Hi, we have a run of tenders coming up from municipal water and district heating utilities. Their depots cut flanges, patches and brackets out of steel plate by hand, and they want a portable CNC flame and plasma cutting machine that bolts to the cutting bench they already have (M8 bolts). Plan on 300 a year.

It has to cover 1500 x 2500 mm with 100 mm of torch height travel, move over the plate at up to 50 mm/s and carry 3 kg at the torch holder. It ships with an oxy-propane torch, but the holder must also take their 35 mm machine plasma torches, with a contact to start the arc. Oxygen comes in at 12 bar on G1/4 and propane at 1.5 bar on G3/8 left hand, both to EN 560. Power is a 230 V single-phase socket, 180 W at most without the plasma source. Two people carry it in: under 90 kg complete, no single lift over 50 kg, no piece longer than 3.4 m. There is 2.5 m of free floor behind the bench.

The tenders test on delivery. A 1 m square must come out within 1 mm on sides and diagonals, and with the torch set once, the nozzle must keep its height over a flat plate within 2 mm across the full width. One stop button has to drop drives, gas and arc together, and releasing it must start nothing. The torch must not sink when the power fails, and a flashback must not get into the supply hoses. Expect grit, spatter and heat. Bearings, motors and nozzles have to be ordinary trade parts, because the depots do their own repairs.

# The design

**Carrying 1.5 m of reach through a door**

The area and the carrying weight pull against each other, so I settle the layout first. A gantry would hold the torch best, but it needs a track on both sides of the plate. My one rail with its rods and rack comes to about 40 kg and the whole machine to about 76 kg. A second such rail breaks the 90 kg limit, and somebody would have to set the two parallel at every depot. I take one rail along the bench edge and a cantilevered beam.

The beam could be fixed, with a torch cart running along it. That puts the X motor and gearbox, 1.55 kg, out at the torch, where they would droop the beam half as much as the whole 3 kg payload. I let the beam slide through the carriage instead, so both horizontal motors stay over the rail. The price is floor space. Drawn in, the beam's tail with its arrestors reaches 1.97 m behind the rail's centre, and its cable loop about 2.1 m.

Stop to stop the axes run 2525, 1520 and 106 mm. The rail carries 2525 of travel, the 330 between the buffer posts and 70 for sleeves and stop blocks, 2925 in all, so it is 3000 long.

With the beam right out, the torch is 1.88 m from the rail's centre and 1.74 m beyond its foot. The 3 kg payload and the 2 kg slide alone tip with 5 x 9.81 x 1.74 = 85 N m. Rail and carriage hold down 61 x 9.81 x 0.14 = 84 N m, and the beam's own weight is still to come. The machine cannot stand loose, so the rail has two T-slots, 232 apart, for M8 nuts.

**Rail, beam and rollers**

Rail and beam are 6063 extrusions, sawn and drilled in jigs. At 300 a year that is 900 m and 648 m of profile. Ground 10 mm rods are bonded into grooves as tracks. On the rail they lie under a lip that keeps grit off.

The beam is only 36 x 56 so that it passes through the carriage. Its two rods, 26 mm above and below the middle, also stiffen it: 210,000 x 2 x 78.5 x 26² = 2.2 x 10¹⁰ N mm². On their own they would let 3 kg droop by 2.4 mm over the 1.75 m overhang. With the profile I expect 1.5 mm from the payload and about 3.5 mm from the beam and flame torch. Three of the four beam rollers sit on eccentric bushes, which must be set so that the beam rises 3 mm a metre, or 5.25 mm over the overhang, to match the full 5 mm. Between rollers 260 apart that is 0.78 mm, and the bushes give 1.5. The model's note still says 2 mm a metre, at which the nozzle's height would vary by nearly 3 mm with the full 3 kg.

For the roller loads I place all 18 kg of beam, slide and payload at the torch, which is on the safe side. The moment is 18 x 9.81 x 1.88 = 332 N m. Across rods 263 apart that is 1260 N a side, of which 73 % falls on the rear roller. With its share of the weight it sees about 1 kN along its axle, so the rail gets profiled LFR5201 rollers on M12 axles. On the beam the worst roller takes 177 x 2.008 / 0.26 = 1.37 kN radially, on a U-groove SG25. I still have to check both loads against the bearing maker's ratings.

The base plate and the upright beam support are 12 mm 6061, laser-cut and then drilled in jigs. The upright is pushed against two dowels 200 apart, which square X to Y. An error of 0.05 mm there costs 0.25 mm a metre.

**Two drives that set their own mesh**

Each horizontal axis has a NEMA 23 stepper on a 5 : 1 gearbox with a 24-tooth, module 1 pinion. Run at 2 A the motor holds 0.85 N m. Half of that gives 0.425 x 5 x 0.95 / 0.012 = 168 N, and I rate it at 165. On Y, 39 kg at 0.5 m/s² takes 20 N, and the rollers, with 2.5 kN on them at a drag of 0.02, take some 50 N. X asks for less. At 50 mm/s the motor turns at only 200 rpm. A full step is 0.075 mm.

A rack 3 m long will not lie perfectly straight, so a fixed pinion would bind in one place and rattle in another. Each motor plate swings on a pivot, and a 72 N spring draws the pinion in with 72 x 94 / 52 = 130 N. At the 300 N peak the teeth push apart with 300 x tan 20° = 109 N, so the mesh stays shut. On X the drive's own 1.8 kg hangs against the spring and leaves 112 N. That is 3 N over, less than a spring's usual scatter, so X needs a stronger spring. The pivot lies on the rack's pitch line, so the driving force does not swing the plate.

**The lifter, short of force**

A 20 mm shaft slides in an extruded block, driven by a rack and a 24 V worm gear motor. The worm holds the torch without power. Slide and payload weigh 4.92 x 9.81 = 48 N. The overhanging torch presses the upper bushing with about 66 N, which at a friction of 0.125, bearing on both sides of the screw holes, adds 9 N. That makes 57 N, against 0.5 / 0.0085 = 58.8 N, which I rate at 58, and 110 N peak.

Two dry sliding bushings would need about 63 N, so the lower one has balls. Balls must not run over screw holes, and the shaft is unbroken along their whole path. The upper bushing does cross holes, so it has a plain PTFE liner.

**Gas, heat and the stop**

Oxygen and propane enter through a flashback arrestor each, on a bracket behind the beam's open tail, and run in two hoses inside the beam. A drilled brass block at the tip feeds three solenoid valves and three needle valves. The unions at the torch have non-return valves. The beam is open at both ends and has a 44 mm window over the hose joints, so a leak airs out and can be soap-tested. The torch keeps the gases apart as far as a bought three-cone nozzle. I must gauge its seat against real nozzles before release. The clamp has a 35 mm bore, and a sleeve fits the 30 mm flame torch to it.

The housing is welded 1.5 mm steel sheet, with a 2 mm shield standing 25 mm off the wall nearest the flame. The stop button has two contacts, each dropping one of two force-guided relays in series. Motors and gas hang behind both, the arc relay's coil loses its supply with them, and only a separate reset button pulls the two in again.

Nearly all the made parts are sawn from bar and profile, laser-cut, bent, turned or milled, and none needs a mould or a casting.

**Putting it together and looking after it**

The rods are bonded and the rack screwed on first. The built chassis rolls on from the rail's end, and the eccentrics take out the play through slots in the right guard. The beam goes through the housing next, then hoses, valves and the bench-built lifter. For carrying, the tail bracket and the beam's rear stop block come off and the beam draws out. With one end plate and stop block removed, the carriage rolls off. A rear cover opens the way to the drivers, home switches and beam rollers. The racks run open and need brushing.

**Against the brief**

- Area: met, 1520 x 2525 mm between stops.
- Torch travel: 106 mm between stops, but the limit switches sit 95 apart on a 194.8 mm rack, which leaves 99.8 of travel from one tripping to the other. They must move closer together to give the full 100. The nozzle's tip moves from 83 mm below the rail's underside to 23 above it, so thick plate needs a grate set lower than the rail. I have yet to ask how high the depots' grates stand; with a flush one the rail must be packed up.
- 50 mm/s: to be tested; on paper the drives have the force.
- 3 kg at the torch: to be tested. The lifter needs 57 of its rated 58 N, and 66 or more at twice the friction, which only the 110 N peak covers, so a stronger worm motor has to go in before release. The roller ratings are still to be checked.
- 35 mm plasma torch and arc contact: met, with a 35 mm clamp bore and a dry relay contact on its own socket.
- Gas: inlet threads met, G1/4 and G3/8 left hand. Working at 12 and 1.5 bar is to be tested. The same solenoid valve serves both gases, and one rated for less than the oxygen's 12 bar could leak or fail to open, so the order must call for valves that their maker rates for oxygen and propane to 12 bar. The parts list doesn't give that rating yet.
- 180 W: 5.15 A at 24 V is 124 W, which allows a supply efficiency down to 69 %; met.
- Mass: my budget was 67 kg, but the pieces add up to about 76. Both are under 90, and the rail is the heaviest lift at about 40; to be weighed.
- Longest piece: met, 3018 mm over the end screws.
- Floor behind: met, about 2.1 m to the cable loop, with 0.5 m left behind the arrestors for the supply hoses.
- 1 m square within 1 mm: to be tested. The motors have no encoders, so a lost step goes unseen.
- Nozzle height within 2 mm: to be tested; on paper it isn't shown. With the beam set to rise 3 mm a metre, the full 3 kg rides highest 1.07 m out, at 3.2 - 1.0 = 2.2 mm, and lowest at 1.75 m, at 5.25 - 5 = 0.25 mm, which is 1.95 mm apart. The flame torch goes from 0.7 mm at the near end to 3.75 - 1.1 = 2.65 mm at 1.25 m, also 1.95 mm. The 0.05 mm left rests on estimated droops, without the give of rollers, base plate and rail: 0.01 mm up at one rail rod and down at the other moves the torch 0.14 mm. I must work that out, and stiffen the carriage if it goes over. Each must be measured at that one setting. Plasma work really wants a height control, which this machine lacks.
- Stop, reset and flashback protection: provided; to be tested.
- Torch holding without power: to be tested under vibration; the worm is self-locking.
- Trade parts: met for bearings and motors; the nozzle seat is to be tested with bought nozzles.
- Bench fixing: met, with M8 nuts in the rail's two slots.
- Grit, spatter and heat: to be tested. The rollers are sealed and the housing is shielded, but the racks are open.

design.py (build123d, millimetres) builds the pieces and their assembly, and ends with product, the parts list, where each made piece names the folder of its shop programs. Its other words: bodies: what moves as one, the first standing still; joins: how the copies of a body hold; joints: a tree, each at 0 in the pose drawn; holds_by: the pair that keeps a setting, or hand, or load; stops: copies that meet at the end of a range; couples: gears, screws, belts and cables; springs: their two ends; cables: drawn only; order: each copy with the way it comes from, and how far; show: about six seconds of the product at work; stands: false if it is held, hung or bolted down; mounted: what a wall, door or bench holds; edge: stands at a table's edge; yearly: how many are made in a year; spec: the ratings, loads, sizes and flows of such a product; drives: what moves each axis; tools: tool points with their payload. Part 1 of 4:

FILE: design.py
"""Portable cantilever CNC flame and plasma cutter: 1500 x 2500 cutting area, 100 torch stroke."""

import math
from collections import namedtuple
from dataclasses import dataclass

from build123d import *


UP, DOWN, RIGHT, LEFT, BACK, FRONT = (0, 0, 1), (0, 0, -1), (1, 0, 0), (-1, 0, 0), (0, 1, 0), (0, -1, 0)
SIDES = (-1, 1)
COARSE = {3: 0.5, 4: 0.7, 5: 0.8, 6: 1.0, 8: 1.25, 12: 1.75}
CLEAR = {3: 3.4, 4: 4.5, 5: 5.5, 6: 6.6}
FINE = 1.0  # pitch of the gas ports and switch barrels
CLINCH_HOLE = {3: 4.2, 4: 5.4}

Y_RANGE, X_RANGE, Z_RANGE = (-1825, 700), (-350, 1170), (-98, 8)

# Racks and pinions: module 1, 20 degrees
MODULE, PRESSURE_ANGLE, BACKLASH = 1, 20, 0.12
TOOTH_PITCH = math.pi * MODULE
RAIL_RACK_TEETH, BEAM_RACK_TEETH, RACK_H, RACK_FACE = 954, 636, 16, 12
RACK_SCREW_H, RACK_SCREW_PITCH, RACK_HOLE = 7, 140, 6.2  # the screws float in wide holes, for the scatter along 3 m; no counterbores, as the bars are too long for the mill
RAIL_RACK_SCREWS, BEAM_RACK_SCREWS = [[teeth * TOOTH_PITCH / 2 + (k - (n - 1) / 2) * RACK_SCREW_PITCH for k in range(n)] for teeth, n in ((RAIL_RACK_TEETH, 22), (BEAM_RACK_TEETH, 15))]
PINION_TEETH, PINION_FACE, PINION_L, PINION_HUB, PINION_BORE, PINION_SCREW = 24, 11, 30, 21, 12, 21.5
PINION_KEY_W, PINION_KEY_L, PINION_KEY_AT, KEY_FLOOR, KEYWAY_TOP = 4, 20, 22, 3.5, 7.8  # DIN 6885 A
PINION_R = PINION_TEETH * MODULE / 2

# Guide rods, and the track rollers with their bushes and axles: SG25 on the beam; LFR5201 on the rail, where the load runs along their axes
ROD_D, ROD_SUNK, ROD_GROOVE = 10, 2, 10.3
Roller = namedtuple("Roller", "bore d w ring reach bush_af bush_l nose seat throw axle_af head axle_l thread_l")
X_ROLLER = Roller(bore=8, d=30, w=14, ring=13, reach=18, bush_af=18, bush_l=20, nose=15, seat=14, throw=1.5, axle_af=14, head=2.5, axle_l=62, thread_l=16)
Y_ROLLER = Roller(bore=12, d=35, w=15.9, ring=17.7, reach=20.65, bush_af=22, bush_l=21.5, nose=20, seat=17, throw=1, axle_af=18, head=4, axle_l=60, thread_l=16)
X_DROP, Y_DROP = [r.bush_l + r.w / 2 for r in (X_ROLLER, Y_ROLLER)]
BASE_Z, PLATE_T = 113, 12
BUSH_SPIGOT, BUSH_FIT, AXLE_FIT, AXLE_WASHER, PLATE_NUT, PLATE_NUT_T = 11, 0.05, 0.04, 4, 25, 10

# Rail
RAIL_L, RAIL_W, RAIL_H, RAIL_END = 3000, 276, 95, 1140
RAIL_START = RAIL_END - RAIL_L
RAIL_FOOT_W, RAIL_FOOT_H, RAIL_SIDE_GROOVE, RAIL_TOP_GROOVES = 280, 16, 46, (106, 127)
RAIL_WALL, RAIL_PAD, RAIL_DECK, RAIL_ARCH, RAIL_LEG, RAIL_RIB = 3.2, 8, 68, 72, 96, 24
RAIL_SLOT_X, RAIL_SLOT, RAIL_SLOT_LIP, RAIL_SLOT_W, RAIL_SLOT_H = 116, 8.4, 4, 17, 7  # slot 8 for M8 T-nuts
RAIL_PORTS = [(RAIL_ARCH, 86), (131.5, 22)]
RAIL_FLANK, RAIL_RECESS = 133.5, (74.5, 92)  # the rods lie back under a lip that keeps the grit off
RAIL_ROD_X, RAIL_ROD_Z, RAIL_ROD_L = RAIL_FLANK - ROD_SUNK, BASE_Z - Y_DROP, RAIL_L - 2
RAIL_RACK_X, RAIL_RIDGE = -105, (3, 1.5)  # the back of the rack, and the ridge that keeps it in line with the rods
RAIL_RACK_Y = RAIL_START + (RAIL_L - RAIL_RACK_TEETH * TOOTH_PITCH) / 2
RAIL_NUT_YS = (RAIL_START + 500, RAIL_END - 500)
END_PLATE_T = 3

# Travel stops
STOP_L, STOP_W, STOP_T, STOP_PITCH = 25, 15, 6, 13
POST_D, SLEEVE_D, SLEEVE_L = 14, 20, 7
Y_POST_X, Y_POST_YS, Y_POST_L, X_POST_L = -119, (40, 370), 17, 26
STOP_REACH = SLEEVE_D / 2 + STOP_L / 2
Y_STOP_YS = [Y_POST_YS[0] + Y_RANGE[0] - STOP_REACH, Y_POST_YS[1] + Y_RANGE[1] + STOP_REACH]
X_STOP_XS = [-X_RANGE[0] + STOP_REACH, -X_RANGE[1] - STOP_REACH]
SENSOR_D, SENSOR_L, SENSOR_GAP, TEETH_GAP = 8, 35, 1, 0.5

# Beam
BEAM_L, BEAM_W, BEAM_H, BEAM_TIP, BEAM_Y, BEAM_Z = 2160, 36, 56, 680, 270, 180  # BEAM_Y: its front face
BEAM_TAIL = BEAM_TIP - BEAM_L
BEAM_WALL, BEAM_BACK, BEAM_RIB, BEAM_RIB_H, BEAM_BOSS = 4, 3, 8, 16, 8
BEAM_ROD_Y, BEAM_ROD_Z, BEAM_ROD_L, BEAM_ROD_END = 9, BEAM_H / 2 - ROD_SUNK, 2000, 572
BEAM_LINE = -3.5  # height of the drill line and of the rack screws over the beam's centre
BEAM_RACK_END, BEAM_SPARE_X = 535, 610
BEAM_RACK_X = BEAM_RACK_END - BEAM_RACK_TEETH * TOOTH_PITCH
BEAM_RACK_TOP = BEAM_Z + BEAM_LINE + RACK_SCREW_H
BEAM_STOP_Y = 27.5
CABLE_D, CABLE_Y, CABLE_Z = 9, 10, 13
GLAND_D, GLAND_PITCH, GLAND_THREAD, GLAND_H = 16, 1.5, 10, 21  # M16 x 1.5
JUNCTION_X, JUNCTION_SIZE, JUNCTION_Z, JUNCTION_GLAND, JUNCTION_SCREWS = 639, (70, 17, 40), 2, 10, [(-29, -14), (9, 14)]
HEAD_BLOCK_L, HEAD_BLOCK_T, HEAD_BLOCK_H, VENT_X, VENT_D = 92, 15, 45, 570, 44
PORT_D, PORT_THREAD, OXYGEN_Z, FUEL_Z = 10, 8, 4, -13  # M10 x 1
TAIL_T, TAIL_GAP, TAIL_W, TAIL_H, TAIL_TAB, TAIL_SCREW_XS, TAIL_PORT_Y, TAIL_PORT_Z = 3, 66, 35, 80, (40, 46), (10, 30), 13, 26
TAIL_SLOT = CABLE_D + 1  # lets the head cable out of the bracket, which comes off before the beam is drawn
INLETS, INLET_PITCH = [(13.16, 17), (16.66, 22)], 1.34  # thread and hexagon to EN 560: G1/4 for oxygen, G3/8 left hand for fuel
BULKHEAD_IN, BULKHEAD_OUT, BULKHEAD_NUT, ARRESTOR_IN, ARRESTOR_L = 18, 19, 4, 9, 66

# Carriage chassis
BASE_W, BASE_INSET = 338, 3
BASE_TOP = BASE_Z + PLATE_T
Y_ROLLER_X, Y_ROLLER_YS = RAIL_ROD_X + Y_ROLLER.reach, (45, 365)
SUPPORT_W, SUPPORT_H, SUPPORT_Y = 300, 124, BEAM_Y + BEAM_ROD_Y - X_DROP
SUPPORT_SCREW_XS, SUPPORT_DOWEL_X, DOWEL_D, DOWEL_L = (-143, -116, -20, 20, 116, 143), 100, 5, 20
WIRE_HOLE_XS, WIRE_HOLE_H, WIRE_BUSH_D, PINION_HOLE = (-78, -18, 26, 96), 105, 20, 32
X_ROLLER_X = 130
X_ROLLER_HS = [BEAM_Z + s * (BEAM_ROD_Z + X_ROLLER.reach) - BASE_TOP for s in SIDES]
Y_MOTOR = (RAIL_RACK_X + RACK_H - MODULE + PINION_R, 176)
X_MOTOR_H = BEAM_RACK_TOP - RACK_H + MODULE - PINION_R - BASE_TOP
MOTOR_S, MOTOR_L, GEARBOX_D, GEARBOX_L = 56.4, 99, 56, 43  # NEMA 23 x 56 on a planetary gearbox
MOTOR_PILOT, MOTOR_CIRCLE, MOTOR_THREAD, MOTOR_SHAFT, PINION_DROP = 32, 45, 12, 34, 34
# Each motor plate swings about a pivot on the rack's pitch line, and a spring draws its pinion into the rack. It is ground to thickness, to run under the bushes' flanges.
MOUNT_T, MOUNT_PIVOT, MOUNT_GUIDE, MOUNT_ANCHOR, MOUNT_SLOT, MOUNT_SWING = 5.5, (-PINION_R, 52), (0, -38), (17, -42), 9.6, (-1.3, 2.2)
MOUNT_LINE = [(25, -50), (28, -24), (28, 24), (-3, 61), (-21, 61), (-28, 24), (-28, -24), (-25, -50)]
PIVOT_D, PIVOT_FIT, PIVOT_FLOAT, PIVOT_FLANGE, PIVOT_FLANGE_T = 9, 0.05, 0.1, 16, 2
SPRING_WIRE, SPRING_D, SPRING_COILS, SPRING_FREE, SPRING_L, SPRING_H, ANCHOR_D = 1.6, 13, 12, 41, 60, 22, 5  # 3.8 N/mm, 72 N: 130 N at the pinion
EYE_D, EYE_BORE, EYE_T = 10.5, 7, 2.5
FIXED_ANCHOR = (MOUNT_ANCHOR[0] - SPRING_L - ANCHOR_D, MOUNT_ANCHOR[1])
SUPPLY_AT, SUPPLY_SIZE, SUPPLY_HOLES = (25, 67), (215, 115, 30), (75, 25)
DRIVER_XS, DRIVER_Y, DRIVER_SIZE, DRIVER_HOLE_X = (-44, 78), 385, (118, 34, 76), 56
SUPPLY_PITCH, SUPPLY_STRIP = 9.5, 15
TRAY_T, TRAY_EAR, TRAY_WINDOW, TRAY_SCREWS = 2, (12, 15), (126, 80), (113.5, 50)
BOARD_AT, BOARD_SIZE, BOARD_HOLES, BOARD_LIFT, HEADER_H = (94, 176), (110, 90, 1.6), (50, 40), 10, 12
HEADERS = {"supply": (-35, -37), "arc": (-20, -37), "fan": (-6, -37), "stop": (13, -37), "controller": (34, -37), "head": (-48, 12), "halt": (-38, 37), "reset": (-24, 37), "drivers": (-4, 37), "commands": (26, 37)}
EARTH_POINTS, Y_SENSOR_Y = [(-120, 100), (-135, 29), (-128, 325)], 392
SERRATED_T, TERMINAL_T = 0.5, 0.8
X_SENSOR_X, X_SENSOR_Z, ANGLE_Y, ANGLE_W, ANGLE_FOOT, ANGLE_H, ANGLE_SCREWS = 20, 147, 318, 40, 24, 32, (14, 16)

# Housing
HOUSE_W, HOUSE_L, HOUSE_H, HOUSE_Z, HOUSE_T = 350, 410, 220, 103, 1.5
FRONT_H, LEDGE, SLOPE_END = 145, 55, 240
HOUSE_LINE = [(HOUSE_L, 0), (HOUSE_L, HOUSE_H), (SLOPE_END, HOUSE_H), (LEDGE, FRONT_H), (0, FRONT_H), (0, 0)]
SLOPE = math.degrees(math.atan2(HOUSE_H - FRONT_H, SLOPE_END - LEDGE))
RACK_NOTCH_X, RACK_NOTCH_W, RACK_NOTCH_H = -97, 27, 10
WINDOW, WINDOW_NOTCH = (252, 316, 40, 117), (243, 75, 95)  # y0, y1, z0, z1 and y0, z0, z1 over the housing's lower edge
PANEL_NOTCH = (44, 216, 65)
HOUSE_SCREW_YS, HOUSE_SCREW_H = (34, HOUSE_L - 34), 5.5
FAN_AT, FAN_S, FAN_T, FAN_PITCH, FAN_BORE, FILTER_S, FILTER_T, FILTER_SEAT = (166, 121), 80, 25, 71.5, 76.4, 86, 9, 2.5
STOP_BUTTON_AT, STOP_BUTTON_HOLE = (109, 26), 22.3
BEZEL, BEZEL_MID, BEZEL_CUT, BEZEL_SCREWS, CASE_DEPTH = (292, 196, 5), 100, (266, 168), (139.5, 88), 42
SCREEN, SCREEN_AT, KEY, KEY_PITCH = (154, 86), (-37, 26), (15, 13), (19.4, 17)
DSUB_XS, DSUB_Y, DSUB_H, HOOD, HOOD_EXIT = {"motors": -18, "inputs": 26, "power": 70, "outputs": 112}, 20, 8, (36, 15, 38), 26
HATCH, HATCH_Z, HATCH_LAP, HATCH_SCREWS, EARTH_STUD_AT = (260, 150), 110, 18, (140, 65), (160, 120)  # on the rear wall
RESET_AT, RESET_D, RESET_DEPTH, RESET_PANEL = (-159, 165), 16, 33, 2  # on the rear wall
SHIELD_T, SHIELD_GAP, SHIELD_RISE, SHIELD_LEDGE, SHIELD_NOTCH = 2, 25, 15, 42, (253, 335, 125)
SHIELD_SCREWS = [(27, 43), (27, 134), (251, 206), (384, 206), (220, 43), (384, 43)]

# Wheel guards and connector panel
GUARD_T, GUARD_Z, GUARD_LIP, GUARD_FLANGE, GUARD_INSET = 2, 72.5, 24, 22, 3
GUARD_X = HOUSE_W / 2 - HOUSE_T
GUARD_H = BASE_TOP + GUARD_T - GUARD_Z
GUARD_SCREW_IN, GUARD_SCREW_YS, GUARD_SLOT, NUT_NOTCH = 14, (15, 89, 214, 310, 395), 2, (28, 7)
SPANNER_SLOT, SPANNER_Z = (64, 10), 96.5
PANEL_YS, PANEL_H, CONNECTOR_Z = (36, 224), 46, 150
SWITCH_Y, INLET_Y, ARC_SOCKET_Y, HEAD_SOCKET_Y = 65, 115, 156, 190
SWITCH_CUT, INLET_CUT, ARC_SOCKET_D, HEAD_SOCKET_D = (28.5, 22), (32, 27.5), 16, 24
SOCKET_FLANGE, SOCKET_FLANGE_T, SOCKET_SCREWS = 34, 2.5, 13

# Lifter
LIFT_X, LIFT_Y, LIFT_Z = 708, 256, 114  # its axis, and the block's underside
LIFT_W, LIFT_H, LIFT_FRONT, LIFT_BACK, LIFT_RELIEF = 54, 124, 19, 14, (22, 1)
LIFT_SCREW_X, LIFT_SCREW_ZS, LIFT_CBORE_D, LIFT_CBORE = 20, (12, 112), 8, 4.5
BUSHING_D, BUSHING_L, BUSHING_GAP, BUSHING_FIT, BUSHING_LEAD = 32, 42, 11, 0.04, 0.5  # LM20 open
BUSHING_ZS = (5, LIFT_H - 1 - BUSHING_L)  # the ball bushing, which no hole reaches, and the sliding bushing, which bridges the upper two
SHAFT_D, SHAFT_L, SHAFT_Z, SHAFT_CBORE, SHAFT_SINK, SHAFT_FLAT, SHAFT_FLAT_L = 20, 290, 72, 7, 10, 5, 24
SHAFT_HOLES = (33, 207, 265)  # between the first two the ball track is unbroken
TEE_STEM, TEE_W, TEE_FLANGE, TEE_BACK = 9, 22, 5, 22
TEE_SCREWS, TEE_SEAT, TEE_CBORE_D, TEE_CBORE = (91, 149), 14, 6.5, 5  # along the ball track the rack's screws lie in the support, behind the shaft
LIFT_RACK_TEETH, LIFT_RACK_H, LIFT_RACK_Z = 62, 12, 124
LIFT_STOP = (20, 8, 8)
LIFT_PINION_TEETH, LIFT_PINION_FACE, LIFT_PINION_L, LIFT_PINION_HUB, LIFT_PINION_BORE, LIFT_PINION_SCREW = 17, 14, 26, 14, 6, 20.5
JOURNAL_D, JOURNAL_L, JOURNAL_FIT, JOURNAL_BUSH_D, JOURNAL_BUSH_L = 8, 9, 0.04, 12, 8
LIFT_PINION_R = LIFT_PINION_TEETH * MODULE / 2
LIFT_MESH_GAP = 0.25  # room for the tolerances of the extruded block and support; the torch's weight takes up the backlash
LIFT_PINION_Y, LIFT_PINION_Z = TEE_BACK + LIFT_RACK_H - MODULE + LIFT_PINION_R + LIFT_MESH_GAP, 58
GEAR_FLANGE, GEAR_W, GEAR_BACK, GEAR_BOSS, GEAR_BOSS_ZS, GEAR_BORE, GEAR_END = 7, 34, 43, 61, (32, 98), 22, 3
TEE_WAY, RACK_WAY, LIFT_SENSOR_ZS = (24, TEE_BACK + 1), (RACK_FACE + 1, TEE_BACK + LIFT_RACK_H + 1.5), (15, 110)
GIB_Y, GIB_Z, GIB_L, GIB_PLAY = 27.5, 25, 12, 0.02  # two brass-tipped screws, set against the rack's flanks
WORM_BOX, WORM_END, WORM_OUT, WORM_THREAD, WORM_HOLES = (32, 46, 25), 14.5, 14, 5, [(s * 9, v) for s in SIDES for v in (-8, 25)]
WORM_PLATE_T, WORM_PLATE_W, WORM_PLATE_SCREWS = 3, 39, [(s * 15, v) for s in SIDES for v in (-21, 35.5)]
COVER_YS, COVER_ZS, COVER_DEPTH, COVER_T, COVER_SCREWS = (-10, 62), (40, 93), 25, 1, [(-3, 51), (-3, 82)]
STRIP_AT, STRIP_SIZE, STRIP_PITCH = (8, 66), (16, 17, 14), 9
BRACKET_L, BRACKET_D, BRACKET_T, BRACKET_WEB, BRACKET_R = 66, BEAM_Y - LIFT_Y + LIFT_FRONT, 5, 4, 6.5
BRACKET_X = LIFT_X - LIFT_W / 2
BRACKET_BEAM_XS, BRACKET_LIFT_Y, BRACKET_LIFT_Z = (627, 654), LIFT_Y - 9, 12
PIN_D, PIN_L, PIN_OUT, PIN_SLIP, PIN_BEAM_XS, PIN_LIFT_Z = 4, 10, 2.5, 4.1, (620, 670), 20  # dowels that keep the lifter plumb

# Gas valves
VALVE_XS, VALVE_Y, VALVE_SIZE = (600, 634, 668), 295, (22, 24, 30)
SHELF_XS, SHELF_YS, SHELF_T, SHELF_LIFT = (579, 680), (277, 323), 3, 5
SHELF_Z = BEAM_Z + BEAM_H / 2 + SHELF_LIFT
SHELF_SCREW_XS = [(a + b) / 2 for a, b in zip(VALVE_XS, VALVE_XS[1:])]
NIPPLE_AF, NIPPLE_HEX, NIPPLE_THREAD, NIPPLE_L, NIPPLE_FIT, NIPPLE_BORE = 14, 4.5, 11, 18, 0.2, 4
NIPPLE_PILOT, NIPPLE_PILOT_FIT, NIPPLE_ROOM = 2, 0.05, 14
O_RING_BORE, O_RING_CORD, O_RING_GROOVE, O_RING_W, O_RING_AT = 7.5, 1.5, 7.6, 2, 14
NEEDLE_Z = SHELF_Z + SHELF_T + VALVE_SIZE[2]
KNOB_H, KNOB_REACH, KNOB_D, KNOB_T, KNOB_STUD, NEEDLE_H = 39, 29, 22, 8, 5, 66
HOSE_D, HOSE_END_L, UNION_D, UNION_H, UNION_IN, SEAL_T = 12, 33, 12, 19, 8, 1
BUNDLE_R, BUNDLE_ANGLES, TIE_D = 7, (158, 278, 38), 2

# Torch
TORCH_Y, CLAMP_Z, CLAMP_H, CLAMP_D, CLAMP_BORE = 178, 82, 20, 52, 35  # without the sleeve the bore takes a plasma machine torch, 35 or 1 3/8 in
CLAMP_STEM, CLAMP_STEM_W, CLAMP_EAR, CLAMP_EAR_W, CLAMP_EAR_ANGLE, CLAMP_SLIT, CLAMP_PINCH, CLAMP_R, CLAMP_LEAD = 46, 20, 42, 20, 205, 3, 34, 5, 0.5
HUB_D, HUB_L = 26, LIFT_Y - SHAFT_FLAT - TORCH_Y - CLAMP_STEM
COLLAR_D, COLLAR_H, SLEEVE_FIT = 50, 10, 0.05
TORCH_Z, TORCH_L, TORCH_D, TORCH_HEAD_D, TORCH_HEAD_H = 50, 65, 30, 38, 13
TORCH_FLATS, TORCH_FLAT_L, NUT_FLAT_L = 27, 10, 12  # for two spanners
TORCH_PORT_R, TORCH_PORT_ANGLES, TORCH_PORT_DEPTH = 11.5, (255, 135, 15), 10  # cutting oxygen, preheat oxygen, fuel
TORCH_WAYS = [(3.2, 9, 26, 17.5), (3.2, 11.5, 9, 26), (3.5, 11.5, 0, 33)]  # from each port's floor: diameter, radius of the start, lean toward the axis, length
SEAT_Z, SEAT_D, SEAT_L, SEAT_ANGLE, POCKET_D, POCKET_L = 17.5, 17, 18, 30, 7, 41  # the three-cone seat of G03 and PNME nozzles
SEAT_RINGS = [(23, SEAT_Z + 3, 4), (15, SEAT_Z + 10, 4)]  # fuel, preheat oxygen: diameter, lower edge, width
TORCH_THREAD, TORCH_PITCH, TORCH_RELIEF = 22, 1.5, 3
NUT_FOOT, NUT_SHOULDER, NUT_TOP, NUT_HOLE, NUT_NOSE_D, NUT_NOSE_L = -21, -1, 13, 15.25, 24, 6
NOZZLE_L, NOZZLE_TOP, NOZZLE_COLLAR, NOZZLE_COLLAR_H, NOZZLE_D, NOZZLE_TIP_D = 70, 35, 19, 3.5, 15, 10.5
MIX_R, JET_D, JET_R, CUT_JET_D, SKIRT = 4.4, 1.2, 3.5, 1.5, 1.5


# ---------------------------------------------------------------- features

@dataclass(frozen=True)
class Holes:
    """Like holes that start at points and run along way. kind: drill, flat (flat-bottomed), ream or tap."""
    name: str
    kind: str
    d: float
    depth: float
    points: list
    way: tuple = DOWN
    blind: bool = False
    fine: float = 0
    sink: float = 0
    core_depth: float = 0

    @property
    def pitch(self):
        return self.fine or COARSE[self.d] if self.kind == "tap" else 0

    @property
    def drill_d(self):
        ream_stock = 0.25 if self.d > 13 else 0.2
        return round(self.d - (ream_stock if self.kind == "ream" else self.pitch), 2)

    @property
    def drill_depth(self):
        return self.core_depth or self.depth + self.blind * 2 * self.pitch


ON_BASE = (Align.CENTER, Align.CENTER, Align.MIN)


def place(point, z=UP, x=None):
    return Location(Plane(point, x_dir=x, z_dir=z))


def polar(r, angle):
    return r * math.cos(math.radians(angle)), r * math.sin(math.radians(angle))


def corners(a, b, about=(0, 0)):
    return [(about[0] + i * a, about[1] + j * b) for i in SIDES for j in SIDES]


def level(points, z):
    return [(x, y, z) for x, y in points]


def bore(table):
    """Cuts a table of holes in the part that is being built."""
    for h in table:
        mouths = [Plane(p, z_dir=h.way) for p in h.points]
        with Locations(*mouths):
            Cylinder(h.d / 2, h.depth, align=ON_BASE, mode=Mode.SUBTRACT)
            if h.sink:
                Cone(h.sink / 2, h.d / 2, (h.sink - h.d) / 2, align=ON_BASE, mode=Mode.SUBTRACT)
            if h.drill_depth > h.depth:
                Cylinder(h.drill_d / 2, h.drill_depth, align=ON_BASE, mode=Mode.SUBTRACT)
        if h.blind and h.kind != "flat":
            with Locations(*[m.offset(h.drill_depth) for m in mouths]):
                Cone(h.drill_d / 2, 0, 0.3 * h.drill_d, align=ON_BASE, mode=Mode.SUBTRACT)


def block(xs, ys, zs, mode=Mode.ADD):
    with Locations((sum(xs) / 2, sum(ys) / 2, sum(zs) / 2)):
        Box(abs(xs[1] - xs[0]), abs(ys[1] - ys[0]), abs(zs[1] - zs[0]), mode=mode)


def patch(xs, ys, mode=Mode.ADD, r=0):
    with Locations((sum(xs) / 2, sum(ys) / 2)):
        size = abs(xs[1] - xs[0]), abs(ys[1] - ys[0])
        RectangleRounded(*size, r, mode=mode) if r else Rectangle(*size, mode=mode)


def rod(d, start, length, way=UP, mode=Mode.ADD):
    with Locations(Plane(start, z_dir=way)):
        Cylinder(d / 2, length, align=ON_BASE, mode=mode)


def outline(points, plane=Plane.XY):
    area = sum(a[0] * b[1] - b[0] * a[1] for a, b in zip(points, [*points[1:], points[0]]))
    with BuildSketch(plane) as sketch:
        Polygon(*(points if area > 0 else points[::-1]), align=None)
    return sketch.sketch


def half_section(points):
    """The (radius, z) outline of a turned piece, ready to revolve."""
    return outline(points, Plane.XZ)


def hexagon(af, z=0, plane=Plane.XY):
    with BuildSketch(plane.offset(z)) as sketch:
        RegularPolygon(af / 2, 6, major_radius=False)
    return sketch.sketch


def round_off(sketch, radii):
    for point, r in radii:
        fillet(sketch.vertices().sort_by_distance((*point, 0))[0], r)


def sheet_line(line, t):
    """The other face of a sheet that lies left of line, and for each corner whether line is its outside."""
    ways = [(Vector(*b) - Vector(*a)).normalized() for a, b in zip(line, line[1:])]
    pairs = list(zip([ways[0], *ways], [*ways, ways[-1]]))
    shifts = [Vector(-u.Y - v.Y, u.X + v.X) * (t / (1 + u.dot(v))) for u, v in pairs]
    return [(x + s.X, y + s.Y) for (x, y), s in zip(line, shifts)], [u.cross(v).Z > 0 for u, v in pairs[1:-1]]


def folded(line, t, plane):
    """The section of folded sheet, with an inner radius of one thickness."""
    other, outside = sheet_line(line, t)
    with BuildSketch(plane) as sketch:
        add(outline([*line, *other[::-1]]))
        round_off(sketch, [(p, 2 * t if out else t) for p, out in zip(line[1:], outside)])
        round_off(sketch, [(p, t if out else 2 * t) for p, out in zip(other[1:], outside)])
    return sketch.sketch


def gear_section(teeth):
    pitch_r = teeth * MODULE / 2
    base_r, tip_r, root_r = pitch_r * math.cos(math.radians(PRESSURE_ANGLE)), pitch_r + MODULE, pitch_r - 1.25 * MODULE
    involute = lambda r: math.tan(math.acos(base_r / r)) - math.acos(base_r / r)
    half = lambda r: math.degrees((TOOTH_PITCH / 2 - BACKLASH) / (2 * pitch_r) + involute(pitch_r) - involute(max(r, base_r)))
    with BuildSketch() as sketch:
        with BuildLine():
            for a in (360 / teeth * k for k in range(teeth)):
                for s in SIDES:
                    Line(polar(root_r, a + s * half(root_r)), polar(base_r, a + s * half(base_r)))
                    ThreePointArc(*[polar(r, a + s * half(r)) for r in (base_r, pitch_r, tip_r)])
                ThreePointArc(*[polar(tip_r, a + s * half(tip_r)) for s in (-1, 0, 1)])
                ThreePointArc(*[polar(root_r, b) for b in (a + half(root_r), a + 180 / teeth, a + 360 / teeth - half(root_r))])
        make_face()
    return sketch.sketch


def rack_section(teeth, height):
    """Along x from the middle of a tooth gap, the teeth toward +z."""
    lean, root = math.tan(math.radians(PRESSURE_ANGLE)), height - 2.25 * MODULE
    tip, foot = TOOTH_PITCH / 4 - MODULE * lean, TOOTH_PITCH / 4 + 1.25 * MODULE * lean
    line = [((k + 0.5) * TOOTH_PITCH + dx, z) for k in range(teeth) for dx, z in ((-foot, root), (-tip, height), (tip, height), (foot, root))]
    end = teeth * TOOTH_PITCH
    return outline([(0, 0), (0, root), *line, (end, root), (end, 0)], Plane.XZ)


# ---------------------------------------------------------------- rail

RAIL_PORT_POINTS = [(s * x, z) for s in SIDES for x, z in RAIL_PORTS]
RAIL_STOP_SCREWS = [(Y_POST_X, y + s * STOP_PITCH / 2) for y in Y_STOP_YS for s in SIDES]
RAIL_HOLES = [
    Holes("rack screws", "tap", 5, RAIL_PAD, [(RAIL_RACK_X + RACK_SCREW_H, RAIL_RACK_Y + s - RAIL_START, RAIL_H) for s in RAIL_RACK_SCREWS]),
    Holes("stop screws", "tap", 4, RAIL_PAD, [(x, y - RAIL_START, RAIL_H) for x, y in RAIL_STOP_SCREWS]),
    Holes("near end plate", "tap", 6, 16, [(x, 0, z) for x, z in RAIL_PORT_POINTS], BACK),
    Holes("far end plate", "tap", 6, 16, [(x, RAIL_L, z) for x, z in RAIL_PORT_POINTS], FRONT)]


def rail_section():
    """Two hollow legs under a ribbed deck."""
    side, foot, w, slot = RAIL_W / 2, RAIL_FOOT_W / 2, RAIL_WALL, RAIL_SLOT_W / 2
    roof, slot_top, behind = RAIL_H - w, RAIL_SLOT_LIP + RAIL_SLOT_H, RAIL_ROD_X - ROD_GROOVE / 2 - w
    with BuildSketch() as half:
        add(outline([(0, RAIL_H), (side - 0.5, RAIL_H), (side, RAIL_H - 0.5), (side, RAIL_RECESS[1]), (RAIL_FLANK, RAIL_RECESS[1]), (RAIL_FLANK, RAIL_RECESS[0]), (side, RAIL_RECESS[0] - 2),
                     (side, RAIL_FOOT_H + 1), (foot, RAIL_FOOT_H), (foot, 0), (RAIL_LEG, 0), (RAIL_ARCH - w / 2, RAIL_DECK), (0, RAIL_DECK)]))
        with BuildSketch(mode=Mode.SUBTRACT):
            patch((-1, RAIL_RIB - w / 2), (RAIL_DECK + w, roof))
            patch((RAIL_RIB + w / 2, RAIL_ARCH - w / 2), (RAIL_DECK + w, roof))
            add(outline([(RAIL_ARCH + w / 2, roof), (88, roof), (92, RAIL_H - RAIL_PAD), (behind, RAIL_H - RAIL_PAD), (behind, RAIL_ROD_Z - 4.5), (side - w, RAIL_RECESS[0] - 5.5),
                         (side - w, RAIL_SIDE_GROOVE + 8), (side - w - 2.5, RAIL_SIDE_GROOVE + 5), (side - w - 2.5, RAIL_SIDE_GROOVE - 5), (side - w, RAIL_SIDE_GROOVE - 8),
                         (side - w, RAIL_SLOT_LIP), (RAIL_SLOT_X + slot + w, RAIL_SLOT_LIP), (RAIL_SLOT_X + slot + w, slot_top + w), (RAIL_SLOT_X - slot - w, slot_top + w),
                         (RAIL_SLOT_X - slot - w, RAIL_SLOT_LIP), (RAIL_LEG + 2, RAIL_SLOT_LIP), (RAIL_ARCH + w / 2, RAIL_DECK + 1)]))
        with Locations(*RAIL_PORTS):
            Circle(2.5 + w)
            Circle(2.5, mode=Mode.SUBTRACT)
        for x, z in RAIL_PORTS:
            patch((x - 8, x), (z - 1.25, z + 1.25), Mode.SUBTRACT)
        with Locations((RAIL_ROD_X, RAIL_ROD_Z)):
            Circle(ROD_GROOVE / 2, mode=Mode.SUBTRACT)
        patch((side - 2.5, side + 1), (RAIL_SIDE_GROOVE - 2.5, RAIL_SIDE_GROOVE + 2.5), Mode.SUBTRACT)
        for x in RAIL_TOP_GROOVES:
            patch((x - 1.5, x + 1.5), (RAIL_H - 1.5, RAIL_H + 1), Mode.SUBTRACT)
        patch((RAIL_SLOT_X - RAIL_SLOT / 2, RAIL_SLOT_X + RAIL_SLOT / 2), (-1, slot_top), Mode.SUBTRACT)
        patch((RAIL_SLOT_X - slot, RAIL_SLOT_X + slot), (RAIL_SLOT_LIP, slot_top), Mode.SUBTRACT)
        mirror(about=Plane.YZ)
        patch((RAIL_RACK_X - RAIL_RIDGE[0], RAIL_RACK_X + 1), (RAIL_H - 2, RAIL_H))
        patch((RAIL_RACK_X - RAIL_RIDGE[0], RAIL_RACK_X), (RAIL_H, RAIL_H + RAIL_RIDGE[1]))
    return half.sketch


def make_rail():
    with BuildPart() as part:
        extrude(Plane.XZ * rail_section(), amount=RAIL_L, dir=BACK)
        bore(RAIL_HOLES)
    return part.part


def guide_rod(length):
    with BuildPart() as part:
        rod(ROD_D, (0, 0, 0), length)
    return part.part


def make_rail_rod():
    return guide_rod(RAIL_ROD_L)


def make_end_plate():
    foot = RAIL_FOOT_W / 2
    with BuildPart() as part:
        with BuildSketch() as sketch:
            half = [(RAIL_ARCH - 2, RAIL_DECK), (RAIL_LEG, 0), (foot, 0), (foot, RAIL_H)]
            add(outline([*half, *[(-x, z) for x, z in half[::-1]]]))
            fillet(sketch.vertices(), 2)
            with Locations(*RAIL_PORT_POINTS):
                Circle(CLEAR[6] / 2, mode=Mode.SUBTRACT)
        extrude(amount=END_PLATE_T)
    return part.part


def rack_holes(screws):
    return [Holes("screw holes", "drill", RACK_HOLE, RACK_FACE, [(s, RACK_FACE, RACK_SCREW_H) for s in screws], FRONT)]


def rack(teeth, height, holes):
    with BuildPart() as part:
        extrude(rack_section(teeth, height), amount=RACK_FACE, dir=BACK)
        bore(holes)
    return part.part


def make_rail_rack():
    return rack(RAIL_RACK_TEETH, RACK_H, rack_holes(RAIL_RACK_SCREWS))


STOP_HOLES = [Holes("countersunk screw holes", "drill", CLEAR[4], STOP_T, [(s * STOP_PITCH / 2, 0, STOP_T) for s in SIDES], sink=9.2)]


def make_stop_block():
    with BuildPart() as part:
        Box(STOP_L, STOP_W, STOP_T, align=ON_BASE)
        bore(STOP_HOLES)
    return part.part


# ---------------------------------------------------------------- carriage chassis

SUPPORT_MID = SUPPORT_Y - PLATE_T / 2
FENCE_POINTS = [(s * SUPPORT_DOWEL_X, SUPPORT_Y + DOWEL_D / 2) for s in SIDES]  # the support is pushed against two dowels, which square X to Y
Y_MOUNT, X_MOUNT = Pos(*Y_MOTOR, PLATE_T), Pos(0, X_MOTOR_H, PLATE_T) * Rot(0, 0, -90)
mount_points = lambda mount: [tuple((mount * Pos(*p)).position) for p in (MOUNT_PIVOT, MOUNT_GUIDE, FIXED_ANCHOR)]
POST_POINTS = [(Y_POST_X, y) for y in Y_POST_YS] + [(0, BEAM_Y + BEAM_STOP_Y)]
GUARD_SCREWS = [(s * (GUARD_X - GUARD_SCREW_IN), y if s < 0 else HOUSE_L - y) for s in SIDES for y in GUARD_SCREW_YS]  # the right guard is the left one turned round
DRIVER_SCREWS = [(x + s * DRIVER_HOLE_X, DRIVER_Y) for x in DRIVER_XS for s in SIDES]
ANGLE_POINTS = [(X_SENSOR_X + s * ANGLE_SCREWS[0], ANGLE_Y + ANGLE_SCREWS[1]) for s in SIDES]
Y_ROLLERS = [(s * Y_ROLLER_X, y) for s in SIDES for y in Y_ROLLER_YS]
X_ROLLERS = [(s * X_ROLLER_X, h) for h in X_ROLLER_HS for s in SIDES]
BASE_HOLES = [
    Holes("bush seats", "ream", Y_ROLLER.seat, PLATE_T, level(Y_ROLLERS, 0), UP, sink=Y_ROLLER.seat + 0.8),
    Holes("dowels", "ream", DOWEL_D, PLATE_T, level(FENCE_POINTS, PLATE_T)),
    Holes("support and post screws", "drill", CLEAR[6], PLATE_T, level([(x, SUPPORT_MID) for x in SUPPORT_SCREW_XS] + POST_POINTS, PLATE_T)),
    Holes("room for the supply's screw heads", "drill", 9, PLATE_T, level(corners(*SUPPLY_HOLES, SUPPLY_AT), PLATE_T)),
    Holes("motor plate and its spring", "tap", 5, PLATE_T, mount_points(Y_MOUNT)),
    Holes("guards, tray, drivers, bracket, earth", "tap", 4, PLATE_T, level(GUARD_SCREWS + corners(*TRAY_SCREWS, SUPPLY_AT) + DRIVER_SCREWS + ANGLE_POINTS + EARTH_POINTS, PLATE_T)),
    Holes("board standoffs", "tap", 3, PLATE_T, level(corners(*BOARD_HOLES, BOARD_AT), PLATE_T)),
    Holes("home switch", "tap", SENSOR_D, PLATE_T, [(Y_POST_X, Y_SENSOR_Y, PLATE_T)], fine=FINE)]


def base_section():
    rod_y = BEAM_Y + BEAM_ROD_Y
    with BuildSketch() as sketch:
        patch((-BASE_W / 2, BASE_W / 2), (BASE_INSET, HOUSE_L - BASE_INSET), r=4)
        for s in SIDES:
            patch((s * X_ROLLER_X - 17, s * X_ROLLER_X + 17), (rod_y - 12, rod_y + 12), Mode.SUBTRACT, r=4)
        with Locations(Y_MOTOR):
            Circle(PINION_HOLE / 2, mode=Mode.SUBTRACT)
    return sketch.sketch


def make_base_plate():
    with BuildPart() as part:
        extrude(base_section(), amount=PLATE_T)
        bore(BASE_HOLES)
    return part.part


SUPPORT_FACE_HOLES = [
    Holes("bush seats", "ream", X_ROLLER.seat, PLATE_T, level(X_ROLLERS, 0), UP, sink=X_ROLLER.seat + 0.8),
    Holes("motor plate and its spring", "tap", 5, PLATE_T, mount_points(X_MOUNT))]
SUPPORT_EDGE_HOLES = [Holes("foot screws", "tap", 6, 15, [(x, 0, PLATE_T / 2) for x in SUPPORT_SCREW_XS], BACK, blind=True)]


def support_section(foot=0):
    with BuildSketch() as sketch:
        patch((-SUPPORT_W / 2, SUPPORT_W / 2), (foot, SUPPORT_H))
        fillet(sketch.vertices().group_by(Axis.Y)[-1], 10)
        with Locations((0, X_MOTOR_H)):
            Circle(PINION_HOLE / 2, mode=Mode.SUBTRACT)
        with Locations(*[(x, WIRE_HOLE_H) for x in WIRE_HOLE_XS]):
            Circle(WIRE_BUSH_D / 2 + 0.1, mode=Mode.SUBTRACT)
    return sketch.sketch


def make_beam_support():
    with BuildPart() as part:
        extrude(support_section(), amount=PLATE_T)
        bore(SUPPORT_FACE_HOLES + SUPPORT_EDGE_HOLES)
    return part.part


def axle_line(roller):
    r, end, start, shank_r = roller.bore / 2, roller.axle_l, roller.axle_l - roller.thread_l, (roller.bore - AXLE_FIT) / 2
    lead = 0.72 * COARSE[roller.bore]
    return [(r - lead, end), (r, end - lead), (r, start), (shank_r, start - 1), (shank_r, 0)]


def axle(roller):
    with BuildPart() as part:
        revolve(half_section([(0, 0), (0, roller.axle_l), *axle_line(roller)]), Axis.Z)
        extrude(hexagon(roller.axle_af), amount=-roller.head)
    return part.part


def make_axle():
    return axle(X_ROLLER)


def make_rail_axle():
    return axle(Y_ROLLER)


def bush_lines(roller):
    """The spigot, and the nose that bears on the roller's inner ring."""
    r = (roller.seat - BUSH_FIT) / 2
    return [(r - 0.4, BUSH_SPIGOT), (r, BUSH_SPIGOT - 0.4), (r, 0)], [(roller.nose / 2, -roller.bush_l), (roller.nose / 2, 2 - roller.bush_l)]


def bush_bore(roller, throw):
    return [Holes("axle bore", "ream", roller.bore, roller.bush_l + BUSH_SPIGOT, [(throw, 0, -roller.bush_l)], UP)]


def bush(roller, throw):
    spigot, nose = bush_lines(roller)
    with BuildPart() as part:
        revolve(half_section([(0, -roller.bush_l), (0, BUSH_SPIGOT), *spigot, *nose[::-1]]), Axis.Z)
        extrude(hexagon(roller.bush_af), amount=2 - roller.bush_l)
        bore(bush_bore(roller, throw))
    return part.part


def make_plain_bush():
    return bush(X_ROLLER, 0)


def make_eccentric_bush():
    return bush(X_ROLLER, X_ROLLER.throw)


def make_rail_bush():
    return bush(Y_ROLLER, 0)


def make_rail_eccentric():
    return bush(Y_ROLLER, Y_ROLLER.throw)


PLATE_NUT_HOLES = [Holes("axle", "tap", Y_ROLLER.bore, PLATE_NUT_T, [(0, 0, 0)], UP)]


def make_plate_nut():
    """A notch in the guard's flange keeps it from turning, so that the axle is slackened and tightened from below."""
    with BuildPart() as part:
        Box(PLATE_NUT, PLATE_NUT, PLATE_NUT_T, align=ON_BASE)
        bore(PLATE_NUT_HOLES)
    return part.part


MOTOR_SCREWS = [polar(MOTOR_CIRCLE / 2, 45 + 90 * k) for k in range(4)]
MOUNT_HOLES = [
    Holes("countersunk gearbox screws", "drill", CLEAR[4], MOUNT_T, level(MOTOR_SCREWS, 0), UP, sink=9.2),
    Holes("pivot", "ream", PIVOT_D, MOUNT_T, level([MOUNT_PIVOT], 0), UP),
    Holes("spring anchor", "tap", 5, MOUNT_T, level([MOUNT_ANCHOR], 0), UP)]
MOUNT_ARM = Vector(MOUNT_GUIDE) - Vector(MOUNT_PIVOT)
MOUNT_LIFT = MOUNT_SWING[1] + math.degrees((MOUNT_SLOT - PIVOT_D + PIVOT_FIT) / 2 / MOUNT_ARM.length)  # at the slot's end the pinion is clear of the rack


def mount_section():
    ends = [Vector(MOUNT_PIVOT) + MOUNT_ARM.rotate(Axis.Z, -angle) for angle in MOUNT_SWING]
    with BuildSketch() as sketch:
        add(outline(MOUNT_LINE))
        fillet(sketch.vertices(), 5)
        Circle(MOTOR_PILOT / 2 + 0.15, mode=Mode.SUBTRACT)
        SlotCenterPoint((ends[0] + ends[1]) / 2, ends[1], MOUNT_SLOT, mode=Mode.SUBTRACT)
    return sketch.sketch


def make_motor_plate():
    with BuildPart() as part:
        extrude(mount_section(), amount=MOUNT_T)
        bore(MOUNT_HOLES)
    return part.part


PIVOT_R, PIVOT_L = (PIVOT_D - PIVOT_FIT) / 2, MOUNT_T + PIVOT_FLOAT
PIVOT_LINE = [(PIVOT_R - 0.3, 0), (PIVOT_R, 0.3), (PIVOT_R, PIVOT_L), (PIVOT_FLANGE / 2, PIVOT_L), (PIVOT_FLANGE / 2, PIVOT_L + PIVOT_FLANGE_T)]


def make_pivot_bush():
    """Its screw clamps it fast; the motor plate stays free under its flange."""
    with BuildPart() as part:
        revolve(half_section([(CLEAR[5] / 2, 0), *PIVOT_LINE, (CLEAR[5] / 2, PIVOT_L + PIVOT_FLANGE_T)]), Axis.Z)
    return part.part


def make_mesh_spring():
    return ring(SPRING_D - 2 * SPRING_WIRE, SPRING_D, SPRING_L)


def make_supply_tray():
    """Lets the power supply, which is screwed from below, come out from above."""
    (length, width, _), (reach, ear) = SUPPLY_SIZE, TRAY_EAR
    with BuildPart() as part:
        with BuildSketch() as sketch:
            Rectangle(length, width)
            with GridLocations(1, width - ear, 1, 2):
                Rectangle(length + 2 * reach, ear)
            Rectangle(*TRAY_WINDOW, mode=Mode.SUBTRACT)
            fillet(sketch.vertices(), 2)
            with Locations(*corners(*SUPPLY_HOLES), *corners(*TRAY_SCREWS)):
                Circle(CLEAR[4] / 2, mode=Mode.SUBTRACT)
        extrude(amount=TRAY_T)
    return part.part


def pinion_screw(m, hub, z):
    return [Holes("set screw", "tap", m, hub / 2 - 1, [(0, hub / 2, z)], FRONT)]


def pinion(teeth, face, length, hub, shaft_bore, screw, journal=(), keyed=False):
    with BuildPart() as part:
        extrude(gear_section(teeth), amount=face)
        revolve(half_section([(0, face), (0, length), (hub / 2 - 0.4, length), (hub / 2, length - 0.4), (hub / 2, face)]), Axis.Z)
        if journal:
            revolve(half_section([(0, 0), (0, journal[0][1]), *journal]), Axis.Z)
        bore([shaft_bore, *screw])
        if keyed:
            block((0, KEYWAY_TOP), [s * PINION_KEY_W / 2 for s in SIDES], (0, length), Mode.SUBTRACT)
    return part.part


PINION = (PINION_TEETH, PINION_FACE, PINION_L, PINION_HUB, Holes("bore", "ream", PINION_BORE, PINION_L, [(0, 0, PINION_L)], sink=PINION_BORE + 0.6), pinion_screw(4, PINION_HUB, PINION_SCREW))
JOURNAL_R = (JOURNAL_D - JOURNAL_FIT) / 2
LIFT_PINION = (LIFT_PINION_TEETH, LIFT_PINION_FACE, LIFT_PINION_L, LIFT_PINION_HUB,
               Holes("bore", "ream", LIFT_PINION_BORE, WORM_OUT, [(0, 0, LIFT_PINION_L)], blind=True, sink=LIFT_PINION_BORE + 0.6, core_depth=WORM_OUT + 1),
               pinion_screw(3, LIFT_PINION_HUB, LIFT_PINION_SCREW), [(JOURNAL_R - 0.5, -JOURNAL_L), (JOURNAL_R, 0.5 - JOURNAL_L), (JOURNAL_R, 0)])


def make_pinion():
    return pinion(*PINION, keyed=True)


def post_holes(length):
    return [Holes("screw", "tap", 6, 11, [(0, 0, 0)], UP, blind=True, core_depth=13)]

def post(length):
    with BuildPart() as part:
        rod(POST_D, (0, 0, 0), length)
        bore(post_holes(length))
    return part.part


def make_rail_post():
    return post(Y_POST_L)


def make_beam_post():
    return post(X_POST_L)


def make_buffer_sleeve():
    with BuildPart() as part:
        rod(SLEEVE_D, (0, 0, 0), SLEEVE_L)
        rod(POST_D, (0, 0, 0), SLEEVE_L, mode=Mode.SUBTRACT)
    return part.part


def make_switch_bracket():
    with BuildPart() as part:
        extrude(folded([(0, ANGLE_H), (0, 0), (ANGLE_FOOT, 0)], GUARD_T, Plane.YZ), amount=ANGLE_W / 2, both=True)
        rod(SENSOR_D + 0.4, (0, 0, X_SENSOR_Z - BASE_TOP), GUARD_T, BACK, Mode.SUBTRACT)
        for s in SIDES:
            rod(CLEAR[4], (s * ANGLE_SCREWS[0], ANGLE_SCREWS[1], 0), GUARD_T, mode=Mode.SUBTRACT)
    return part.part


def roller_notches(z):
    for y in Y_ROLLER_YS:
        block((NUT_NOTCH[1], 2 * GUARD_FLANGE), [y - HOUSE_L / 2 + s * NUT_NOTCH[0] / 2 for s in SIDES], (z, z + GUARD_T), Mode.SUBTRACT)


def flange_cuts(ys, z):
    """Screw slots and notches for the plate nuts, in a flange that reaches in along +x."""
    with BuildSketch(Plane.XY.offset(z)) as slots:
        with Locations(*[(GUARD_SCREW_IN, y - HOUSE_L / 2) for y in GUARD_SCREW_YS if ys[0] < y < ys[1]]):
            SlotCenterToCenter(GUARD_SLOT, CLEAR[4])
    extrude(slots.sketch, amount=GUARD_T, mode=Mode.SUBTRACT)
    roller_notches(z)


def make_wheel_guard():
    """The notches in its lip let a socket up to the axles' heads."""
    with BuildPart() as part:
        extrude(folded([(GUARD_FLANGE, GUARD_H), (0, GUARD_H), (0, 0), (GUARD_LIP, 0)], GUARD_T, Plane.XZ), amount=HOUSE_L / 2 - GUARD_INSET, both=True)
        flange_cuts((0, HOUSE_L), GUARD_H - GUARD_T)
        roller_notches(0)
        for y in HOUSE_SCREW_YS:
            rod(CLINCH_HOLE[4], (0, y - HOUSE_L / 2, HOUSE_Z + HOUSE_SCREW_H - GUARD_Z), GUARD_T, RIGHT, Mode.SUBTRACT)
    return part.part


def make_slotted_wheel_guard():
    """A spanner reaches the rail's eccentrics through its slots."""
    with BuildPart() as part:
        add(make_wheel_guard())
        with BuildSketch(Plane.YZ):
            with Locations(*[(y - HOUSE_L / 2, SPANNER_Z - GUARD_Z) for y in Y_ROLLER_YS]):
                RectangleRounded(*SPANNER_SLOT, 2)
        extrude(amount=GUARD_T, mode=Mode.SUBTRACT)
    return part.part


def make_connector_panel():
    height = CONNECTOR_Z - BASE_TOP - GUARD_T
    with BuildPart() as part:
        extrude(folded([(0, PANEL_H), (0, 0), (GUARD_FLANGE, 0)], GUARD_T, Plane.XZ.offset(HOUSE_L / 2 - PANEL_YS[0])), amount=PANEL_YS[1] - PANEL_YS[0], dir=BACK)
        flange_cuts(PANEL_YS, 0)
        with BuildSketch(Plane.YZ):
            for y, size in ((SWITCH_Y, SWITCH_CUT), (INLET_Y, INLET_CUT)):
                with Locations((y - HOUSE_L / 2, height)):
                    Rectangle(*size)
            for y, d in ((ARC_SOCKET_Y, ARC_SOCKET_D), (HEAD_SOCKET_Y, HEAD_SOCKET_D)):
                with Locations((y - HOUSE_L / 2, height)):
                    Circle(d / 2 + 0.15)
            with Locations(*corners(SOCKET_SCREWS, SOCKET_SCREWS, (HEAD_SOCKET_Y - HOUSE_L / 2, height))):
                Circle(CLINCH_HOLE[3] / 2)
        extrude(amount=GUARD_T, mode=Mode.SUBTRACT)
    return part.part


def make_relay_board():
    with BuildPart() as part:
        with BuildSketch():
            Rectangle(*BOARD_SIZE[:2])
            with Locations(*corners(*BOARD_HOLES)):
                Circle(1.6, mode=Mode.SUBTRACT)
        extrude(amount=BOARD_SIZE[2])
    return part.part


# ---------------------------------------------------------------- housing

DESK = Pos(0, LEDGE, FRONT_H) * Rot(SLOPE, 0, 0) * Pos(0, BEZEL_MID, 0)
REAR = place((0, HOUSE_L, 0), BACK, LEFT)


def make_housing_wrap():
    with BuildPart() as part:
        extrude(folded(HOUSE_LINE, HOUSE_T, Plane.YZ), amount=HOUSE_W / 2, both=True)
        with BuildSketch(Plane(DESK)):
            RectangleRounded(*BEZEL_CUT, 3)
            with Locations(*corners(*BEZEL_SCREWS)):
                Circle(CLINCH_HOLE[3] / 2)
        extrude(amount=-HOUSE_T, mode=Mode.SUBTRACT)
        with BuildSketch(Plane(REAR)):
            with Locations((0, HATCH_Z)):
                RectangleRounded(*HATCH, 5)
            with Locations(*corners(*HATCH_SCREWS, (0, HATCH_Z))):
                Circle(CLINCH_HOLE[4] / 2)
            with Locations(EARTH_STUD_AT):
                Circle(2)
            with Locations(RESET_AT):
                Circle(RESET_D / 2 + 0.2)
        extrude(amount=-HOUSE_T, mode=Mode.SUBTRACT)
        rod(STOP_BUTTON_HOLE, (*STOP_BUTTON_AT, FRONT_H), HOUSE_T, DOWN, Mode.SUBTRACT)
        block([RACK_NOTCH_X + s * RACK_NOTCH_W / 2 for s in SIDES], (0, HOUSE_L), (0, RACK_NOTCH_H), Mode.SUBTRACT)
    return part.part


def make_rear_cover():
    """Opens the way to the drivers, the home switches and the beam's rollers."""
    with BuildPart() as part:
        with BuildSketch():
            RectangleRounded(*[size + 2 * HATCH_LAP for size in HATCH], 5)
            with Locations(*corners(*HATCH_SCREWS)):
                Circle(CLEAR[4] / 2, mode=Mode.SUBTRACT)
        extrude(amount=HOUSE_T)
    return part.part


def wall_section():
    line, outside = sheet_line(HOUSE_LINE, HOUSE_T)
    with BuildSketch() as sketch:
        add(outline(line))
        round_off(sketch, [(p, HOUSE_T if out else 2 * HOUSE_T) for p, out in zip(line[1:], outside)])
        patch(WINDOW[:2], WINDOW[2:], Mode.SUBTRACT, r=2)
        patch((WINDOW_NOTCH[0], WINDOW[0] + 5), WINDOW_NOTCH[1:], Mode.SUBTRACT, r=2)
        with Locations(*[(y, HOUSE_SCREW_H) for y in HOUSE_SCREW_YS]):
            Circle(CLEAR[4] / 2, mode=Mode.SUBTRACT)
    return sketch.sketch


def make_left_wall():
    with BuildPart() as part:
        with BuildSketch():
            add(wall_section())
            patch(PANEL_NOTCH[:2], (-5, PANEL_NOTCH[2]), Mode.SUBTRACT, r=2)
            with Locations(FAN_AT):
                Circle(FAN_BORE / 2, mode=Mode.SUBTRACT)
            with Locations(*corners(FAN_PITCH / 2, FAN_PITCH / 2, FAN_AT)):
                Circle(CLEAR[4] / 2, mode=Mode.SUBTRACT)
        extrude(amount=HOUSE_T)
    return part.part


def make_right_wall():
    with BuildPart() as part:
        with BuildSketch():
            add(wall_section())
            with Locations(*SHIELD_SCREWS):
                Circle(CLEAR[4] / 2, mode=Mode.SUBTRACT)
        extrude(amount=HOUSE_T)
    return part.part


def make_heat_shield():
    with BuildPart() as part:
        with BuildSketch() as sketch:
            add(outline([(y, z + SHIELD_RISE) for y, z in [*HOUSE_LINE[:3], (SHIELD_LEDGE, FRONT_H), *HOUSE_LINE[4:]]]))
            patch(SHIELD_NOTCH[:2], (0, SHIELD_NOTCH[2]), Mode.SUBTRACT)
            fillet(sketch.vertices(), 2)
            with Locations(*SHIELD_SCREWS):
                Circle(CLEAR[4] / 2, mode=Mode.SUBTRACT)
        extrude(amount=SHIELD_T)
    return part.part


# ---------------------------------------------------------------- beam; its pieces have their origin at the tip, in the middle of the front face

BEAM_RACK_SCREW_XS = [BEAM_RACK_X + s for s in BEAM_RACK_SCREWS]
BEAM_STOP_SCREW_XS = [x + s * STOP_PITCH / 2 for x in X_STOP_XS for s in SIDES]
VALVE_IN = VALVE_Y - BEAM_Y
BEAM_HOLES = [
    Holes("rack and bracket screws", "tap", 5, BEAM_RIB, [(x - BEAM_TIP, 0, BEAM_LINE) for x in (*BEAM_RACK_SCREW_XS, BEAM_SPARE_X, *BRACKET_BEAM_XS)], BACK),
    Holes("bracket dowels", "ream", PIN_D, BEAM_RIB, [(x - BEAM_TIP, 0, BEAM_LINE) for x in PIN_BEAM_XS], BACK),
    Holes("stop screws", "tap", 4, BEAM_WALL, [(x - BEAM_TIP, BEAM_STOP_Y, -BEAM_H / 2) for x in BEAM_STOP_SCREW_XS], UP),
    Holes("room for the nipples' O-rings", "drill", NIPPLE_ROOM, BEAM_WALL, [(x - BEAM_TIP, VALVE_IN, BEAM_H / 2) for x in VALVE_XS]),
    Holes("shelf screws", "drill", CLEAR[4], BEAM_WALL, [(x - BEAM_TIP, VALVE_IN, BEAM_H / 2) for x in SHELF_SCREW_XS]),
    Holes("vent, over the hose joints", "flat", VENT_D, BEAM_BACK, [(VENT_X - BEAM_TIP, BEAM_W, 0)], FRONT, sink=VENT_D + 2),
    Holes("junction box screws", "tap", 3, BEAM_BACK, [(JUNCTION_X - BEAM_TIP + x, BEAM_W, JUNCTION_Z + z) for x, z in JUNCTION_SCREWS], FRONT),
    Holes("tail screws", "drill", CLEAR[4], BEAM_BACK, [(x - BEAM_L, BEAM_W, 0) for x in TAIL_SCREW_XS], FRONT)]
ROOM_H, ROOM_LOW, ROOM_STEP, ROOM_BACK = BEAM_H / 2 - BEAM_WALL, BEAM_ROD_Z - BEAM_BOSS, BEAM_ROD_Y + BEAM_BOSS, BEAM_W - BEAM_BACK


def beam_section():
    with BuildSketch() as sketch:
        patch((0, BEAM_W), (-BEAM_H / 2, BEAM_H / 2), r=1)
        half = [(BEAM_RIB, BEAM_RIB_H / 2), (BEAM_WALL, BEAM_RIB_H / 2 + 3), (BEAM_WALL, ROOM_LOW), (ROOM_STEP - 3, ROOM_LOW), (ROOM_STEP, ROOM_LOW + 3), (ROOM_STEP, ROOM_H), (ROOM_BACK, ROOM_H)]
        add(outline([*half, *[(y, -z) for y, z in half[::-1]]]), mode=Mode.SUBTRACT)
        with Locations(*[(BEAM_ROD_Y, s * BEAM_ROD_Z) for s in SIDES]):
            Circle(ROD_GROOVE / 2, mode=Mode.SUBTRACT)
        add(outline([(0, BEAM_LINE - 0.8), (0.8, BEAM_LINE), (0, BEAM_LINE + 0.8)]), mode=Mode.SUBTRACT)
    return sketch.sketch


def make_beam():
    with BuildPart() as part:
        extrude(Plane.YZ * beam_section(), amount=BEAM_L, dir=LEFT)
        bore(BEAM_HOLES)
    return part.part


def make_beam_rack():
    return rack(BEAM_RACK_TEETH, RACK_H, rack_holes(BEAM_RACK_SCREWS))


def make_beam_rod():
    return guide_rod(BEAM_ROD_L)


NIPPLE_SEAT = NIPPLE_L + NIPPLE_HEX - SHELF_LIFT - BEAM_WALL + 1.5
HEAD_BLOCK_HOLES = [
    Holes("oxygen gallery", "tap", PORT_D, PORT_THREAD, [(-HEAD_BLOCK_L, VALVE_IN, OXYGEN_Z)], RIGHT, blind=True, fine=FINE, core_depth=HEAD_BLOCK_L + VALVE_XS[1] - BEAM_TIP + 3),
    Holes("fuel gallery", "tap", PORT_D, PORT_THREAD, [(-HEAD_BLOCK_L, VALVE_IN, FUEL_Z)], RIGHT, blind=True, fine=FINE, core_depth=HEAD_BLOCK_L + VALVE_XS[2] - BEAM_TIP + 3),
    Holes("nipple seats", "ream", PORT_D, NIPPLE_SEAT, [(x - BEAM_TIP, VALVE_IN, ROOM_H) for x in VALVE_XS], blind=True, sink=PORT_D + 1),
    Holes("fuel riser", "drill", 5, ROOM_H - FUEL_Z, [(VALVE_XS[2] - BEAM_TIP, VALVE_IN, ROOM_H)], blind=True),
    Holes("shelf screws", "tap", 4, 9.5, [(x - BEAM_TIP, VALVE_IN, ROOM_H) for x in SHELF_SCREW_XS], blind=True)]
